**Kick-off: control circuit board for the wafer mask aligner**

Our aligner needs a plug-in control board. It reads the machine's switches and works its valves, shutter and lamps in a fixed order: hold the mask, take the wafer, lift it into contact, separate to align, expose, return. An outside timer sets the exposure. Customers' technicians will exchange the board with the power off. Our bench will repair it with a meter and a soldering iron, without programming tools.

**Numbers**
- 200 a year, at no more than 150 euros each in parts and labour.
- 11 switch inputs. 16 outputs of up to 100 mA at 12 V, mostly coils, and 1.3 A in all.
- Four timed waits between 0.2 and 2.2 s, each within a quarter of its set value.
- The 12 V supply comes through a 1.6 A fuse in the rack. It can carry spikes of 40 V for 1 ms.
- Still, clean air of 10 to 40 °C. No more than 1 W may be lost on the board.

**The rack, which is fixed**
- Single Eurocard slot: board 160 x 100 x 1.6 mm. Plastic guides cover 2.5 mm of each long edge.
- Free room: 13 mm above the board's top face and 2 mm below its underside.
- Socket to DIN 41617, 31 contacts, centred on one short edge. It takes 1.0 mm pins, 7 mm long, in two staggered rows 1.4 and 5.4 mm above the board. Each row has 5 mm pitch, and the pins span 75 mm.
- Plugging in or pulling out takes up to 90 N. Only the socket's grip holds the board in place.

**The maker**

A small electronics shop will build it. It has no machine for placing parts, and there is no money for moulds.

## Design

## What the slot and the socket settle

The rack fixes the outline, the thickness and the pins. I can choose the circuit, the parts, their places and how the plug is held.

Eleven inputs and sixteen outputs take 27 of the 31 pins, which leaves four for the supply and ground. The plug is rated at 2 A a pin, so one ground pin can carry the full 1.3 A.

The mechanical load is the 90 N of plugging and pulling, about 2.9 N a pin. It must reach the board without resting on the solder joints alone.

## Fixed logic, so that a soldering iron is enough

A microcontroller would replace most of the logic with one chip. Replacing that chip would then take a programmed part, and the bench has no tools for that. I use standard CMOS logic of the 4000 series, which runs on 3 to 18 V and so needs no regulator.

Thirteen chips do the work. A decade counter steps through the sequence, flip-flops hold the states, and two packages of Schmitt inverters clean up slow edges. Two dual one-shots give the four timed waits. Each wait is resistance times capacitance: 1 µF with 2.2 MΩ gives 2.2 s, and 470 nF with 470 kΩ gives 0.22 s. The four timing capacitors are 10% parts.

Small surface-mounted parts would save area, but the rack fixes the area anyway. The thirteen chips in through-hole packages cover about 2,000 of the board's 16,000 mm². Through-hole parts are also easier to insert by hand and to replace, so every part is through-hole.

## Sixteen outputs within one watt

Two eight-way Darlington arrays would be the compact choice. They drop about 0.9 V, and 1.3 A x 0.9 V = 1.2 W, which is over the limit before the logic is counted. A single transistor that is fully switched on drops about 0.2 V, so the same current costs 0.26 W. I use sixteen separate NPN transistors in TO-92 cases. If a load shorts, one cheap transistor is lost and not eight channels.

They stand in one row, 4.9 mm apart. The row is 73.5 mm long between its end transistors, close to the plug's 75 mm, and its centre line is 35.8 mm from the plug's edge of the board. Load current therefore stays at that end, and the logic fills the rest. Two more transistors stand among the logic.

Diodes return the coils' current when an output switches off. The logic has its own feed through a Schottky diode and a fusible resistor, with a 16 V suppressor behind them. With 8.2 Ω, a 40 V spike drives (40 − 18) / 8.2 = 2.7 A into the suppressor.

## Lead spacing and rows

Resistors and diodes lie flat in banks, 2.6 mm apart. The resistor is the longest of them at 6.3 mm. Holes 7.62 mm apart would leave 0.66 mm of lead at each end, less than the 0.8 mm bend radius. At 10.16 mm there is 1.93 mm, so 1.1 mm stays straight before the bend. Resistors, diodes and the suppressor all use this spacing.

A 100 nF capacitor lies across the end of each chip, to feed its switching peaks. Seven more filter the bounce of switches: 100 nF with 100 kΩ gives 10 ms.

The 13 mm of headroom lets the transistors and most of the bead capacitors stand upright and save area. Three test pins by the far edge give the bench a place for a probe.

## Holding the plug

A plug body of our own is out. If a mould cost 8,000 euros, it would add 40 euros to each of the first 200 boards. We buy the standard plug: a polycarbonate body with 31 gilded brass pins, whose tails bend down into the board.

The body needs fixing at its two ears. A screw of M2.5 would need a nut 2 mm thick, which uses all the room under the board before any thread shows. Turned over, a pan head with a cross recess would take 2.1 mm there. Tubular brass rivets, 2.5 mm with a 0.3 mm wall, end only 0.6 mm below the board. A 6 mm washer under each rivet head spreads the squeeze over 22 mm² of plastic. The bare 3.8 mm head would press on 5 mm².

Each rivet has 2.07 mm² of metal. If the two took the whole 90 N in shear, they would see 90 / 4.15 = 22 MPa. The pins sit on average 3.3 mm above the board, so the body also tips: 90 x 3.3 / 3.5 = 85 N, or about 21 MPa of pull in each rivet. Pull and shear together count as √(21² + 3 x 22²), about 43 MPa, and soft brass yields at around 100 MPa. The soldered tails share the load.

## Board and drilling

The board is 1.6 mm FR4 with copper on both faces and plated holes. The top carries open, tinned tracks, and the underside a masked ground area. Four layers would make routing easier but work against the price aim.

There are 486 holes in six sizes. Most are 0.8 mm, for leads of about 0.5 mm. Resistors get 0.9, test pins 1.0, the suppressor 1.1, plug tails 1.3 and rivets 2.6 mm.

## Hand work at 200 a year

Each board takes 137 parts besides the plug and its fixings. At 10 s apiece, 200 boards need about 76 hours of insertion a year, so hand work is enough. All parts sit on one face, so that one pass of wave soldering joins them all.

Order of assembly:
1. Insert the resistors.
2. Put in the plug, lay on the washers and set the rivets, while there is still room for the press.
3. Insert diodes, chips and transistors, then the bypass capacitors and test pins.
4. Insert the bead and disc capacitors. The two black plate capacitors go last, because they lean over their neighbours.
5. Solder, trim the leads to 1.3 mm, wash and test.

## Check against the brief

- **Board size:** met, 160 x 100 x 1.6 mm. The pins reach 8 mm beyond the short edge.
- **Guides, 2.5 mm free:** met. The closest parts are the test pins, at 2.7 mm, or 2.6 mm if they sit off-centre in their holes.
- **Room above, 13 mm:** met. The leaning black capacitors are highest, at 9.6 mm.
- **Room below, 2 mm:** met, 1.3 mm at the trimmed leads.
- **Socket:** met, with 31 pins of 1.0 mm in the given pattern.
- **90 N:** the rivets bear it by the sums above. The pins' hold in the bought body is to be tested.
- **Inputs and outputs:** the pins suffice for 11 and 16. The full sequence is to be tested.
- **Timed waits:** to be tested. Leakage in the two tantalum timing capacitors could stretch the longer ones, on top of their 10%. Its datasheet limit must first be worked into the sum at 2.2 MΩ; if the total passes a quarter, film capacitors must replace them.
- **Loss under 1 W:** estimated at 0.7 W, to be tested.
- **40 V spikes, and 10 to 40 °C:** to be tested.
- **Repair:** met for the circuit, with standard through-hole parts and nothing to program. Missed for the plug, because its rivets must be drilled out and new ones set. Before release, M2.5 screws must replace them, with slotted pan heads that fit the 2 mm below the board. The model still has the rivets.
- **200 a year:** met, with about 76 hours of insertion and no mould.
- **150 euros:** not costed. The bought plug, the two-layer board and the standard parts serve it, but prices for all parts and the shop's labour must be added up before release.

Some weak spots stay open. The loads' supply has no fuse on the board and depends on the one in the rack. A bare supply strip runs along the near edge, so metal guides would short it. A shorted load burns its transistor; whether an output must survive that is still to be asked. A transistor that fails short keeps its load on, so the shutter's feed must run through the cover switches. Whether the aligner is wired that way isn't confirmed yet. The board sets no time limit of its own: if the outside timer sticks during an exposure, someone must press stop. The circuit needs a further timer that closes the shutter, which isn't in the model yet. I must ask how long the longest exposure is to set it.

design.py (build123d, millimetres) builds the pieces and their assembly, and ends with product, the parts list, where each made piece names the folder of its shop programs. Its other words: joins: how the copies of a body hold; order: each copy with the way it comes from, and how far; stands: false if it is held, hung or bolted down; mounted: what a wall, door or bench holds; set: formed after fitting; part_of: the larger machine; yearly: how many are made in a year; spec: the ratings, loads, sizes and flows of such a product.

FILE: design.py
from math import cos, radians, sin

from build123d import *


# Board: single Eurocard to IEC 60297; its long edges run in the rack's guides, of plastic, as the near edge carries the supply
BOARD_L, BOARD_W, BOARD_T = 160, 100, 1.6
BOARD_COLOUR = "#6f806b"
GRID = 2.54
LEAD_D, LEAD_HOLE = 0.5, 0.8
LEAD_OUT = 1.3  # trimmed leads under the board
LEAD_END = -BOARD_T - LEAD_OUT  # every part is drawn with the board's top at z = 0
TOP = LEAD_OUT + BOARD_T

# Plug: DIN 41617, 31 pins of 1.0 in two staggered rows, fixing holes 85 apart
PINS, PIN_STEP, PIN_D = 31, 2.5, 1.0
PIN_OUT, PIN_TIP, PIN_BACK = 7, 0.25, 1.5
TAIL_T, TAIL_HOLE = 0.7, 1.3  # a tail is flattened for its bend and as wide as its pin
LOWER_Z, LOWER_TAIL_X, LOWER_BEND = 1.4, 6.5, 0.9
UPPER_Z, UPPER_TAIL_X, UPPER_BEND = 5.4, LOWER_TAIL_X + PIN_STEP, 1.8
PLUG_FACE, PLUG_L, PLUG_EDGE = -1, 91, 0.3
BAR_L, BAR_W, BAR_H = 78.5, 6, 8.4
EAR_W, EAR_H = 8, 3.8
FIX_X, FIX_SPAN, FIX_HOLE = 3.5, 85, 2.8
FIXINGS = [(FIX_X, (BOARD_W + side * FIX_SPAN) / 2) for side in (-1, 1)]
PIN_Y = [(n - PINS // 2) * PIN_STEP for n in range(PINS)]

# Fixings of the plug: tubular rivets DIN 7340, on washers ISO 7089 that spread their squeeze over the plastic ears
WASHER_BORE, WASHER_D, WASHER_T = 2.7, 6, 0.5
RIVET_D, RIVET_WALL, RIVET_HEAD_D, RIVET_EDGE, RIVET_HOLE = 2.5, 0.3, 3.8, 0.25, 2.6
RIVET_GRIP = WASHER_T + EAR_H + BOARD_T
RIVET_ROLL_D, RIVET_ROLL_H = 3.6, 0.6  # rolled over under the board

# Parts on the board
DIP_ROWS, DIP_W, DIP_L = 3 * GRID, 6.4, {14: 19, 16: 21}
DIP_SEAM, DIP_HALF, DIP_DRAFT = 2.4, 1.8, 7
DIP_MARK_D, DIP_KEY_IN, DIP_KEY_DEEP, DIP_EJECTOR_IN, DIP_EJECTOR_DEEP = 2.2, 2, 0.6, 3, 0.15
LEG_T, LEG_W, LEG_SHOULDER, LEG_TAPER, LEG_BEND, LEG_SET = 0.25, 0.5, 1.4, 0.7, 0.35, 1
TO92_D, TO92_FLAT, TO92_H, TO92_LIFT, TO92_SPREAD, TO92_LEAD, TO92_KNEE = 4.8, 1.4, 5, 2.5, GRID / 2, 0.4, 0.4
AXIAL_SPAN, AXIAL_BEND, AXIAL_END = 4 * GRID, 0.8, 0.4
RESISTOR_L, RESISTOR_D, RESISTOR_HOLE = 6.3, 2.4, 0.9  # its leads are 0.6
DIODE_L, DIODE_D = 3.8, 1.8
DO41_L, DO41_D, DO41_LEAD, DO41_HOLE = 4.6, 2.4, 0.8, 1.1  # the suppressor, low behind the first resistors
BYPASS_L, BYPASS_D, BYPASS_GAP, BYPASS_STEP, BYPASS_SHIFT = 3.8, 2.5, 1.8, 3, 2  # they lie low behind the chips
RADIAL_SPAN, RADIAL_LIFT = 2.5, 0.5
GREEN_D, SMALL_GREEN_D, GREEN_H, GREEN_LEAN = 4.8, 4, 7.6, 62
ORANGE_D, ORANGE_H = 3.6, 6.3
NECK_W, NECK_T = 3.6, 1.4
PLATE_W, PLATE_H, PLATE_T, PLATE_CORNER, PLATE_LEAN = 5, 10.5, 1.7, 1, 35
DISC_W, DISC_H, DISC_T, DISC_CORNER = 4.2, 4.6, 2.2, 1.6
POST_D, POST_HOLE, POST_H, POST_COLLAR_D, POST_COLLAR_H = 0.8, 1.0, 2.8, 1.8, 1.4

# Holes of each package in the order of its pins, and their diameter
AXIAL = [(-AXIAL_SPAN / 2, 0), (AXIAL_SPAN / 2, 0)], LEAD_HOLE
RESISTOR, DO41 = (AXIAL[0], RESISTOR_HOLE), (AXIAL[0], DO41_HOLE)
SHORT_AXIAL = [(-DIP_ROWS / 2, 0), (DIP_ROWS / 2, 0)], LEAD_HOLE
RADIAL = [(-RADIAL_SPAN / 2, 0), (RADIAL_SPAN / 2, 0)], LEAD_HOLE
TO92 = [(-GRID, 0), (0, 0), (GRID, 0)], LEAD_HOLE
POST = [(0, 0)], POST_HOLE
PLUG = [(UPPER_TAIL_X if n % 2 else LOWER_TAIL_X, y) for n, y in enumerate(PIN_Y)], TAIL_HOLE
DIP = {legs: ([(side * DIP_ROWS / 2, side * (n - (legs - 2) / 4) * GRID) for side in (-1, 1) for n in range(legs // 2)], LEAD_HOLE)
       for legs in DIP_L}

# Layout, from the board's near left corner
SIDE_BY_SIDE = 2.6  # pitch of axial parts in a bank
COLUMN_X, COLUMN_Y = 21.3, 9.2  # input resistors and coil diodes behind the plug
DRIVERS, DRIVER_X, DRIVER_Y, DRIVER_STEP = 16, 35.8, 10.5, 4.9
BASE_X, FAR_BASE_X, BANK_X, RESET_X, TIMER_X, CLOCK_X, DELAY_X = 44, 42, 56.6, 74.2, 86.5, 99.2, 111.4  # where the banks begin
BANK_Y, DELAY_Y, STAGGER = [15.3, 31, 49, 55.5, 73, 89], 12.5, 2
NEAR_Y, MIDDLE_Y, FAR_Y = 19.5, 52.5, 79  # rows of chips
CHIP_X, ONE_SHOT_X = [56, 73.6, 91, 108.6, 121.6, 138], [77.6, 102.8]
BEAD_Y, TIMING_Y = 7, 24.3
POST_X, POST_Y, POST_STEP = 13, 96.4, 5.5


def column(slots, shift=0, angle=0):
    return [(COLUMN_X + shift, COLUMN_Y + n * SIDE_BY_SIDE, angle) for n in slots]


def bank(x, y, slots):
    return [(x + n * SIDE_BY_SIDE, y, 90) for n in slots]


def behind(chip, row):
    x, y, _ = CHIPS[chip]
    end = y + DIP_L[len(PACKAGE[chip][0])] / 2
    return x + (BYPASS_SHIFT if x > CHIP_X[2] else 0), end + BYPASS_GAP + row * BYPASS_STEP, 180


def refs(letter, first, last):
    return [f"{letter}{n}" for n in range(first, last + 1)]


def numbered(letter, places, first=1):
    return {f"{letter}{n}": place for n, place in enumerate(places, first)}


# Piece: (package, references). The resistors go in first, and come with the board.
PARTS = {
    "Plug body": (PLUG, ["J1"]),
    "Long chip": (DIP[16], ["U1", "U2", "U10", "U11"]),
    "Short chip": (DIP[14], [*refs("U", 3, 9), "U12", "U13"]),
    "Transistor": (TO92, refs("Q", 1, DRIVERS + 2)),
    "Diode": (AXIAL, refs("D", 2, 20)),
    "Suppressor": (DO41, ["D1"]),
    "Green capacitor": (RADIAL, ["C1", "C2"]),
    "Small green capacitor": (RADIAL, ["C3", "C4"]),
    "Laid green capacitor": (RADIAL, ["C5"]),
    "Orange capacitor": (RADIAL, ["C6", "C7"]),
    "Black capacitor": (RADIAL, ["C8", "C9"]),
    "Brown capacitor": (RADIAL, ["C10", "C11"]),
    "Bypass capacitor": (SHORT_AXIAL, refs("C", 12, 31)),
    "Test pin": (POST, refs("TP", 1, 3)),
}
RESISTORS = refs("R", 1, 52)
PACKAGE = {ref: package for package, names in PARTS.values() for ref in names} | dict.fromkeys(RESISTORS, RESISTOR)
TYPES = {  # of the chips and diodes
    "4538": ["U1", "U2"], "4002": ["U3"], "4070": ["U4"], "40106": ["U5", "U8"], "4001": ["U6"],
    "4023": ["U7"], "4081": ["U9"], "4027": ["U10"], "4017": ["U11"], "4025": ["U12"], "4013": ["U13"],
    "P4KE16A": ["D1"], "BAT48": ["D3"], "BZX55C5V6": ["D13"], "1N4148": ["D2", *refs("D", 4, 12), *refs("D", 14, 20)],
}

# Reference: (x, y, angle)
CHIPS = numbered("U", [(x, NEAR_Y, 0) for x in ONE_SHOT_X + CHIP_X[4:]]
                 + [(x, MIDDLE_Y, 0) for x in (CHIP_X[2], *CHIP_X[4:])]
                 + [(x, FAR_Y + (GRID / 2 if x in CHIP_X[2:4] else 0), 0) for x in CHIP_X])
PLACE = {
    "J1": (0, BOARD_W / 2, 0),
    **CHIPS,
    **numbered("Q", [(DRIVER_X, DRIVER_Y + n * DRIVER_STEP, 0) for n in range(DRIVERS)]),
    "Q17": (59.2, 52.5, 0), "Q18": (65.8, 57, 0), "R42": (61.7, 61.5, 0),
    **numbered("R", column([3, 4, 8, 9, 12, 13, 16, 17, *range(21, 31)])
               + bank(BASE_X, BANK_Y[0] + STAGGER, [0, 1]) + bank(BASE_X, BANK_Y[0], [2, 3]) + bank(BANK_X, BANK_Y[0], range(4))
               + bank(BASE_X, BANK_Y[1] + STAGGER, [0, 1]) + bank(BASE_X, BANK_Y[1], [2, 3]) + bank(BANK_X, BANK_Y[1], range(4))
               + bank(BASE_X, BANK_Y[2], [0, 1]) + bank(FAR_BASE_X, BANK_Y[4], [0, 1]) + bank(FAR_BASE_X, BANK_Y[5], [0, 1])
               + bank(BASE_X, BANK_Y[3], [2])),
    **numbered("R", bank(RESET_X, BANK_Y[3], [0, 3]) + bank(CLOCK_X, BANK_Y[2], range(5))
               + bank(TIMER_X, BANK_Y[0], [0, 3]) + bank(DELAY_X, DELAY_Y, [1]), first=43),
    **numbered("D", column([5], 0, 180) + column([1]) + column([2], STAGGER, 180)  # only the two supply diodes point away from the plug
               + column([6, 7, 10, 11, 14, 15, 18, 19, 20])  # low between the resistors, partly
               + bank(BASE_X, BANK_Y[3], [3]) + bank(BASE_X, BANK_Y[3] - STAGGER, [4]) + bank(BANK_X, BANK_Y[2], [5])
               + bank(BANK_X, BANK_Y[0], [4])  # behind the first green capacitor
               + bank(TIMER_X, BANK_Y[0], [1, 2]) + bank(DELAY_X, DELAY_Y, [0]) + column([0], -GRID)),
    "C1": (68, BEAD_Y, 0), "C2": (120.8, BEAD_Y, 0), "C3": (64.3, 87, 90), "C4": (84.3, 84, 90), "C5": (149.4, 43, 90),
    "C6": (95.8, TIMING_Y + GRID, 90), "C7": (111.7, 21, 90), "C8": (69.5, TIMING_Y, 90), "C9": (88.9, TIMING_Y, 90),
    "C10": (100, 60.5, 0), "C11": (103, 57.5, 0),
    **numbered("C", [behind(chip, 0) for chip in CHIPS]
               + [behind(f"U{n}", 1) for n in (1, 2, 5, 6, 8, 9, 10)], first=12),  # these bypass the switches' bounce
    **numbered("TP", [(POST_X + n * POST_STEP, POST_Y, 0) for n in range(3)]),
}


def holes(ref):
    """Where a part's pins pass through the board."""
    x, y, angle = PLACE[ref]
    c, s = cos(radians(angle)), sin(radians(angle))
    return [(x + u * c - v * s, y + u * s + v * c) for u, v in PACKAGE[ref][0]]


def leg_places(package):
    """A leg stands in each hole, turned toward its body."""
    return [Location((u, v, 0), 180 if u < 0 else 0) for u, v in package[0]]


# Tinned legs: the bought part that they come with, and their places on it
LEGS = {
    "Long chip leg": ("Long chip", leg_places(DIP[16])),
    "Short chip leg": ("Short chip", leg_places(DIP[14])),
    "Outer transistor leg": ("Transistor", leg_places(TO92)[::2]),
    "Middle transistor leg": ("Transistor", leg_places(TO92)[1::2]),
    "Diode leg": ("Diode", leg_places(AXIAL)),
    "Suppressor leg": ("Suppressor", leg_places(DO41)),
}


def seats(piece):
    part, places = LEGS.get(piece, (piece, [Location()]))
    return [Location((*PLACE[ref][:2], TOP), PLACE[ref][2]) * place for ref in PARTS[part][1] for place in places]


def make_board():
    with BuildPart() as board:
        with BuildSketch():
            Rectangle(BOARD_L, BOARD_W, align=Align.MIN)
        extrude(amount=BOARD_T)
        for drill in (LEAD_HOLE, RESISTOR_HOLE, POST_HOLE, DO41_HOLE, TAIL_HOLE):
            with Locations([at for ref in PLACE if PACKAGE[ref][1] == drill for at in holes(ref)]):
                Hole(drill / 2)
        with Locations(FIXINGS):
            Hole(RIVET_HOLE / 2)
    return board.part


def make_plug_body():
    with BuildPart() as body:
        with Locations((PLUG_FACE, 0)):
            Box(BAR_W, BAR_L, BAR_H, align=(Align.MIN, Align.CENTER, Align.MIN))
            with GridLocations(0, (PLUG_L + BAR_L) / 2, 1, 2):
                Box(EAR_W, (PLUG_L - BAR_L) / 2, EAR_H, align=(Align.MIN, Align.CENTER, Align.MIN))
        upright = body.edges().filter_by(Axis.Z).group_by(Axis.Y)
        fillet(upright[0] + upright[-1] + body.edges().group_by(Axis.Z)[-1], PLUG_EDGE)
        with Locations((FIX_X, 0)), GridLocations(0, FIX_SPAN, 1, 2):
            Hole(FIX_HOLE / 2)
        with BuildSketch(Plane.YZ.offset(PLUG_FACE)):
            with Locations([(y, UPPER_Z if n % 2 else LOWER_Z) for n, y in enumerate(PIN_Y)]):
                Circle(PIN_D / 2)
        extrude(amount=BAR_W, mode=Mode.SUBTRACT)
    return body.part


def make_plug_pin(height, tail_x, bend, back):
    root = PLUG_FACE + BAR_W + back
    with BuildPart() as pin:
        with BuildSketch(Plane.YZ.offset(PLUG_FACE - PIN_OUT)), Locations((0, height)):
            Circle(PIN_D / 2)
        extrude(amount=PIN_OUT + BAR_W + back)
        chamfer(pin.edges().sort_by(Axis.X)[0], PIN_TIP)
        with BuildLine(Plane.XZ):
            FilletPolyline((root, height), (tail_x, height), (tail_x, LEAD_END), radius=bend)
        with BuildSketch(Plane.YZ.offset(root)), Locations((0, height)):
            Circle(PIN_D / 2)
            Rectangle(PIN_STEP, TAIL_T, mode=Mode.INTERSECT)
        sweep()
    return pin.part


def make_washer():
    with BuildPart() as washer:
        with BuildSketch():
            Circle(WASHER_D / 2)
        extrude(amount=WASHER_T)
        Hole(WASHER_BORE / 2)
    return washer.part


def make_rivet():
    up, down = (Align.CENTER, Align.CENTER, Align.MIN), (Align.CENTER, Align.CENTER, Align.MAX)
    with BuildPart() as rivet:
        Cylinder(RIVET_HEAD_D / 2, RIVET_WALL, align=up)
        Cylinder(RIVET_D / 2, RIVET_GRIP, align=down)
        with Locations((0, 0, -RIVET_GRIP)):
            Cylinder(RIVET_ROLL_D / 2, RIVET_ROLL_H, align=down)
        Hole(RIVET_D / 2 - RIVET_WALL)
        rims = rivet.edges().group_by(Axis.Z)
        fillet(rims[0] + rims[-1], RIVET_EDGE)
    return rivet.part


def make_chip_leg():
    shoulder, root = DIP_SEAM + LEG_T, (DIP_W - DIP_ROWS) / 2 - LEG_SET
    with BuildPart() as leg:
        with BuildLine(Plane.XZ):
            FilletPolyline((0, LEAD_END), (0, DIP_SEAM), (root, DIP_SEAM), radius=LEG_BEND)
        with BuildSketch(Plane.XY.offset(LEAD_END)):
            Rectangle(LEG_T, GRID)
        sweep()
        with BuildSketch(Plane.YZ):
            Polygon((0, LEAD_END), (LEG_W / 2, LEAD_END), (LEG_W / 2, 0), (LEG_SHOULDER / 2, LEG_TAPER),
                    (LEG_SHOULDER / 2, shoulder), (0, shoulder), align=None)
            mirror(about=Plane.YZ)
        extrude(amount=DIP_ROWS, both=True, mode=Mode.INTERSECT)
    return leg.part


def make_chip(legs):
    length, leg = DIP_L[legs], make_chip_leg()
    with BuildPart() as chip:
        with BuildSketch(Plane.XY.offset(DIP_SEAM)):
            Rectangle(DIP_W, length)
        extrude(amount=DIP_HALF, both=True, taper=DIP_DRAFT)
        with Locations((0, length / 2 - DIP_KEY_IN, DIP_SEAM + DIP_HALF)):
            Hole(DIP_MARK_D / 2, DIP_KEY_DEEP)  # marks the end with pin 1
        with Locations((0, DIP_EJECTOR_IN - length / 2, DIP_SEAM + DIP_HALF)):
            Hole(DIP_MARK_D / 2, DIP_EJECTOR_DEEP)
        with Locations(leg_places(DIP[legs])):
            add(leg, mode=Mode.SUBTRACT)
    return chip.part


def make_transistor():
    with BuildPart() as transistor:
        with BuildSketch(Plane.XY.offset(TO92_LIFT)):
            Circle(TO92_D / 2)
            split(bisect_by=Plane.XZ.offset(TO92_FLAT), keep=Keep.BOTTOM)
        extrude(amount=TO92_H)
    return transistor.part


def make_transistor_leg(spread):
    way = [(0, LEAD_END), (0, TO92_KNEE), (-spread, TO92_LIFT - TO92_KNEE), (-spread, TO92_LIFT)]
    with BuildPart() as leg:
        with BuildSketch(Plane.XZ):
            Polygon(*[(x + TO92_LEAD / 2, z) for x, z in way], *[(x - TO92_LEAD / 2, z) for x, z in way[::-1]], align=None)
        extrude(amount=TO92_LEAD / 2, both=True)
    return leg.part


def make_axial_body(length, diameter):
    with BuildPart() as body:
        with Locations((0, 0, diameter / 2)):
            Cylinder(diameter / 2, length, rotation=(0, 90, 0))
        fillet(body.edges().filter_by(GeomType.CIRCLE), AXIAL_END)
    return body.part


def make_axial_leg(length, diameter, span, wire=LEAD_D):
    with BuildPart() as leg:
        with BuildLine(Plane.XZ):
            FilletPolyline((0, LEAD_END), (0, diameter / 2), ((length - span) / 2, diameter / 2), radius=AXIAL_BEND)
        with BuildSketch(Plane.XY.offset(LEAD_END)):
            Circle(wire / 2)
        sweep()
    return leg.part


def make_bypass_capacitor():
    body, leg = make_axial_body(BYPASS_L, BYPASS_D), make_axial_leg(BYPASS_L, BYPASS_D, DIP_ROWS)
    with BuildPart() as capacitor:
        add(body)
        with Locations(leg_places(SHORT_AXIAL)):
            add(leg)
    return capacitor.part


def on_leads(body, lean):
    """A dipped body on its two leads, bent over by lean."""
    with BuildPart() as part:
        with Locations(Location((0, 0, RADIAL_LIFT + sin(radians(lean)) * NECK_T / 2), (lean, 0, 0))), Locations((0, 0, -LEAD_D / 2)):
            add(body)
        with BuildSketch(Plane.XY.offset(LEAD_END)), GridLocations(RADIAL_SPAN, 0, 2, 1):
            Circle(LEAD_D / 2)
        extrude(amount=RADIAL_LIFT + NECK_T / 2 - LEAD_END)
    return part.part


def make_bead_capacitor(diameter, height, lean=0):
    radius = diameter / 2
    waist = height - radius
    with BuildPart() as bead:
        for share in (0, 0.35, 0.7, 1):  # a flat neck over the leads swells into the round head
            swell = sin(radians(90 * share)) ** 2
            with BuildSketch(Plane.XY.offset(share * waist)):
                Ellipse((NECK_W + swell * (diameter - NECK_W)) / 2, (NECK_T + swell * (diameter - NECK_T)) / 2)
        loft()
        with Locations((0, 0, waist)):
            Sphere(radius, arc_size1=0, align=(Align.CENTER, Align.CENTER, Align.MIN))
    return on_leads(bead.part, lean)


def make_flat_capacitor(width, height, thickness, corner, lean=0):
    with BuildPart() as plate:
        with BuildSketch(Plane.XZ):
            RectangleRounded(width, height, corner, align=(Align.CENTER, Align.MIN))
        extrude(amount=thickness / 2, both=True)
        fillet(plate.faces().filter_by(Axis.Y).edges(), thickness / 3)
    return on_leads(plate.part, lean)


def make_test_pin():
    with BuildPart() as pin:
        with BuildSketch(Plane.XZ):
            Polygon((0, LEAD_END), (POST_D / 2, LEAD_END), (POST_D / 2, 0), (POST_COLLAR_D / 2, 0),
                    (POST_COLLAR_D / 2, POST_COLLAR_H), (POST_D / 4, POST_H), (0, POST_H), align=None)
        revolve(axis=Axis.Z)
    return pin.part


if __name__ == "__main__":
    plug = seats("Plug body")[0]
    lower_pin = make_plug_pin(LOWER_Z, LOWER_TAIL_X, LOWER_BEND, 0)
    upper_pin = make_plug_pin(UPPER_Z, UPPER_TAIL_X, UPPER_BEND, PIN_BACK)
    washer, rivet, test_pin, bypass = make_washer(), make_rivet(), make_test_pin(), make_bypass_capacitor()
    long_chip, short_chip, chip_leg = make_chip(16), make_chip(14), make_chip_leg()
    transistor, outer_leg, middle_leg = make_transistor(), make_transistor_leg(TO92_SPREAD), make_transistor_leg(0)
    diode, diode_leg = make_axial_body(DIODE_L, DIODE_D), make_axial_leg(DIODE_L, DIODE_D, AXIAL_SPAN)
    suppressor, suppressor_leg = make_axial_body(DO41_L, DO41_D), make_axial_leg(DO41_L, DO41_D, AXIAL_SPAN, DO41_LEAD)
    green = make_bead_capacitor(GREEN_D, GREEN_H)
    small_green = make_bead_capacitor(SMALL_GREEN_D, GREEN_H)
    laid_green = make_bead_capacitor(SMALL_GREEN_D, GREEN_H, GREEN_LEAN)
    orange = make_bead_capacitor(ORANGE_D, ORANGE_H)
    black = make_flat_capacitor(PLATE_W, PLATE_H, PLATE_T, PLATE_CORNER, PLATE_LEAN)
    brown = make_flat_capacitor(DISC_W, DISC_H, DISC_T, DISC_CORNER)
    assembly = Compound(children=[
        Location((0, 0, LEAD_OUT)) * make_board(),  # Board-1
        plug * make_plug_body(),  # Plug body-1
        *[plug * Location((0, y, 0)) * lower_pin for y in PIN_Y[0::2]],  # Lower plug pin
        *[plug * Location((0, y, 0)) * upper_pin for y in PIN_Y[1::2]],  # Upper plug pin
        *[Location((x, y, TOP + EAR_H)) * washer for x, y in FIXINGS],  # Washer
        *[Location((x, y, TOP + EAR_H + WASHER_T)) * rivet for x, y in FIXINGS],  # Rivet
        *[seat * long_chip for seat in seats("Long chip")],  # Long chip
        *[seat * chip_leg for seat in seats("Long chip leg")],  # Long chip leg
        *[seat * short_chip for seat in seats("Short chip")],  # Short chip
        *[seat * chip_leg for seat in seats("Short chip leg")],  # Short chip leg
        *[seat * transistor for seat in seats("Transistor")],  # Transistor
        *[seat * outer_leg for seat in seats("Outer transistor leg")],  # Outer transistor leg
        *[seat * middle_leg for seat in seats("Middle transistor leg")],  # Middle transistor leg
        *[seat * diode for seat in seats("Diode")],  # Diode
        *[seat * diode_leg for seat in seats("Diode leg")],  # Diode leg
        *[seat * suppressor for seat in seats("Suppressor")],  # Suppressor
        *[seat * suppressor_leg for seat in seats("Suppressor leg")],  # Suppressor leg
        *[seat * green for seat in seats("Green capacitor")],  # Green capacitor
        *[seat * small_green for seat in seats("Small green capacitor")],  # Small green capacitor
        *[seat * laid_green for seat in seats("Laid green capacitor")],  # Laid green capacitor
        *[seat * orange for seat in seats("Orange capacitor")],  # Orange capacitor
        *[seat * black for seat in seats("Black capacitor")],  # Black capacitor
        *[seat * brown for seat in seats("Brown capacitor")],  # Brown capacitor
        *[seat * bypass for seat in seats("Bypass capacitor")],  # Bypass capacitor
        *[seat * test_pin for seat in seats("Test pin")],  # Test pin
    ])


def copies(*pieces):
    return [name for piece in pieces for name in refs(piece + "-", 1, len(seats(piece)))]


def kit(piece):
    """How many of each type a card takes."""
    return ", ".join(f"{len(names)} of {kind}" for kind, names in TYPES.items() if names[0] in PARTS[piece][1])


SEMICONDUCTORS = {
    "Diode": (f"diode, DO-35 ({kit('Diode')})", "#7e483e plastic"),
    "Suppressor": ("transient suppressor diode P4KE16A, DO-41", "#28282a plastic"),
    "Long chip": (f"CMOS logic chip, 4000B series, DIP-16, 3 to 18 V ({kit('Long chip')})", "#38383a plastic"),
    "Short chip": (f"CMOS logic chip, 4000B series, DIP-14, 3 to 18 V ({kit('Short chip')})", "#38383a plastic"),
    "Transistor": ("NPN transistor BC337-25, TO-92, 45 V 0.8 A", "#28282a plastic"),
}
CAPACITORS = [piece for piece in PARTS if piece.endswith("capacitor")]
PLUG_PINS = refs("Lower plug pin-", 1, len(PIN_Y[0::2])) + refs("Upper plug pin-", 1, len(PIN_Y[1::2]))
PLUG_NAME = "DIN 41617 male connector, 31 pins, angled, 2 A a pin"
WASHERS, RIVETS = refs("Washer-", 1, len(FIXINGS)), refs("Rivet-", 1, len(FIXINGS))

product = {
    "name": "Mask aligner control card",
    "yearly": 200,
    "part_of": "wafer mask aligner",
    "stands": False,
    "mounted": ["Board-1"],  # it only slides in the guides, and the socket's grip on the pins keeps it there
    "pieces": {
        "Board": {"folder": "board", "material": "FR4", "finish": BOARD_COLOUR + " plastic"},  # solder mask, and open tinned tracks
        "Plug body": {"bought": PLUG_NAME, "material": "PC", "finish": "#d6c5a2 plastic"},
        "Lower plug pin": {"bought": PLUG_NAME, "material": "brass C260", "finish": "gold"},
        "Upper plug pin": {"bought": PLUG_NAME, "material": "brass C260", "finish": "gold"},
        "Washer": {"bought": "ISO7089 M2.5", "finish": "blackened steel"},
        "Rivet": {"bought": "tubular rivet 2.5 x 0.3 x 8, DIN 7340, nickel-plated brass", "material": "brass C260",
                  "finish": "nickel", "set": True},
        **{part: {"bought": name, "finish": finish} for part, (name, finish) in SEMICONDUCTORS.items()},
        # Legs come on their part, and aren't bought or fitted apart
        **{leg: {"bought": SEMICONDUCTORS[part][0], "material": "copper", "finish": "tin"} for leg, (part, _) in LEGS.items()},
        # A capacitor's leads are tinned wire, drawn in one with its coat
        "Green capacitor": {"bought": "tantalum bead capacitor 3.3 uF 35 V", "finish": "#23905a plastic", "grams": 0.4},
        "Small green capacitor": {"bought": "tantalum bead capacitor 1.5 uF 35 V", "finish": "#23905a plastic", "grams": 0.3},
        "Laid green capacitor": {"bought": "tantalum bead capacitor 1.5 uF 35 V, leads bent", "finish": "#23905a plastic", "grams": 0.3},
        "Orange capacitor": {"bought": "tantalum bead capacitor 1 uF 35 V, 10%", "finish": "#d0801e plastic", "grams": 0.2},
        "Black capacitor": {"bought": "multilayer ceramic plate capacitor 470 nF 63 V, 10%", "finish": "#2c2e30 plastic", "grams": 0.3},
        "Brown capacitor": {"bought": "dipped ceramic capacitor 47 nF 50 V", "finish": "#7c4a3e plastic", "grams": 0.2},
        "Bypass capacitor": {"bought": "axial ceramic capacitor 100 nF 50 V", "finish": "#b89868 plastic", "grams": 0.1},
        "Test pin": {"bought": "solder pin 0.8 with collar, tinned brass", "material": "brass C360", "finish": "tin"},
    },
    # Solder fills each hole and forms fillets; a rivet squeezes washer, ear and board together
    "joins": [[name, "Board-1", "solder"] for name in PLUG_PINS + copies(*LEGS, *CAPACITORS, "Test pin")]
    + [[name, "Board-1", "stake"] for name in RIVETS],
    # All parts go in by hand, the resistors first. Leads go in long; one wave solders all at the end, and they are trimmed
    "order": [
        {"put": ["Board-1"]},
        *[{"put": names, "from": [0, 0, 1], "travel": 20} for names in (
            ["Plug body-1", *PLUG_PINS],
            WASHERS,
            RIVETS,
            *[copies(part, *[leg for leg in LEGS if LEGS[leg][0] == part]) for part in SEMICONDUCTORS],
            copies("Bypass capacitor", "Test pin"),
            copies("Brown capacitor", "Orange capacitor", "Green capacitor", "Small green capacitor", "Laid green capacitor"),
            copies("Black capacitor"))],
    ],
    "spec": {
        "size": [BOARD_L + PIN_OUT - PLUG_FACE, BOARD_W, None],
        "grams": 80, "volts": 12, "watts": 0.7, "range_c": [10, 40],  # the card's own loss; up to 15 W more pass to the loads
        "mates": [["Plug body-1", "DIN 41617 31-pin plug", [PLUG_FACE, BOARD_W / 2, TOP + (LOWER_Z + UPPER_Z) / 2], [-1, 0, 0]],
                  ["Board-1", "Eurocard 100 x 160"]],
        "loads": [{"on": "Plug body-1", "newtons": 90, "way": [way, 0, 0]} for way in (1, -1)],  # plugging in and pulling out
    },
}
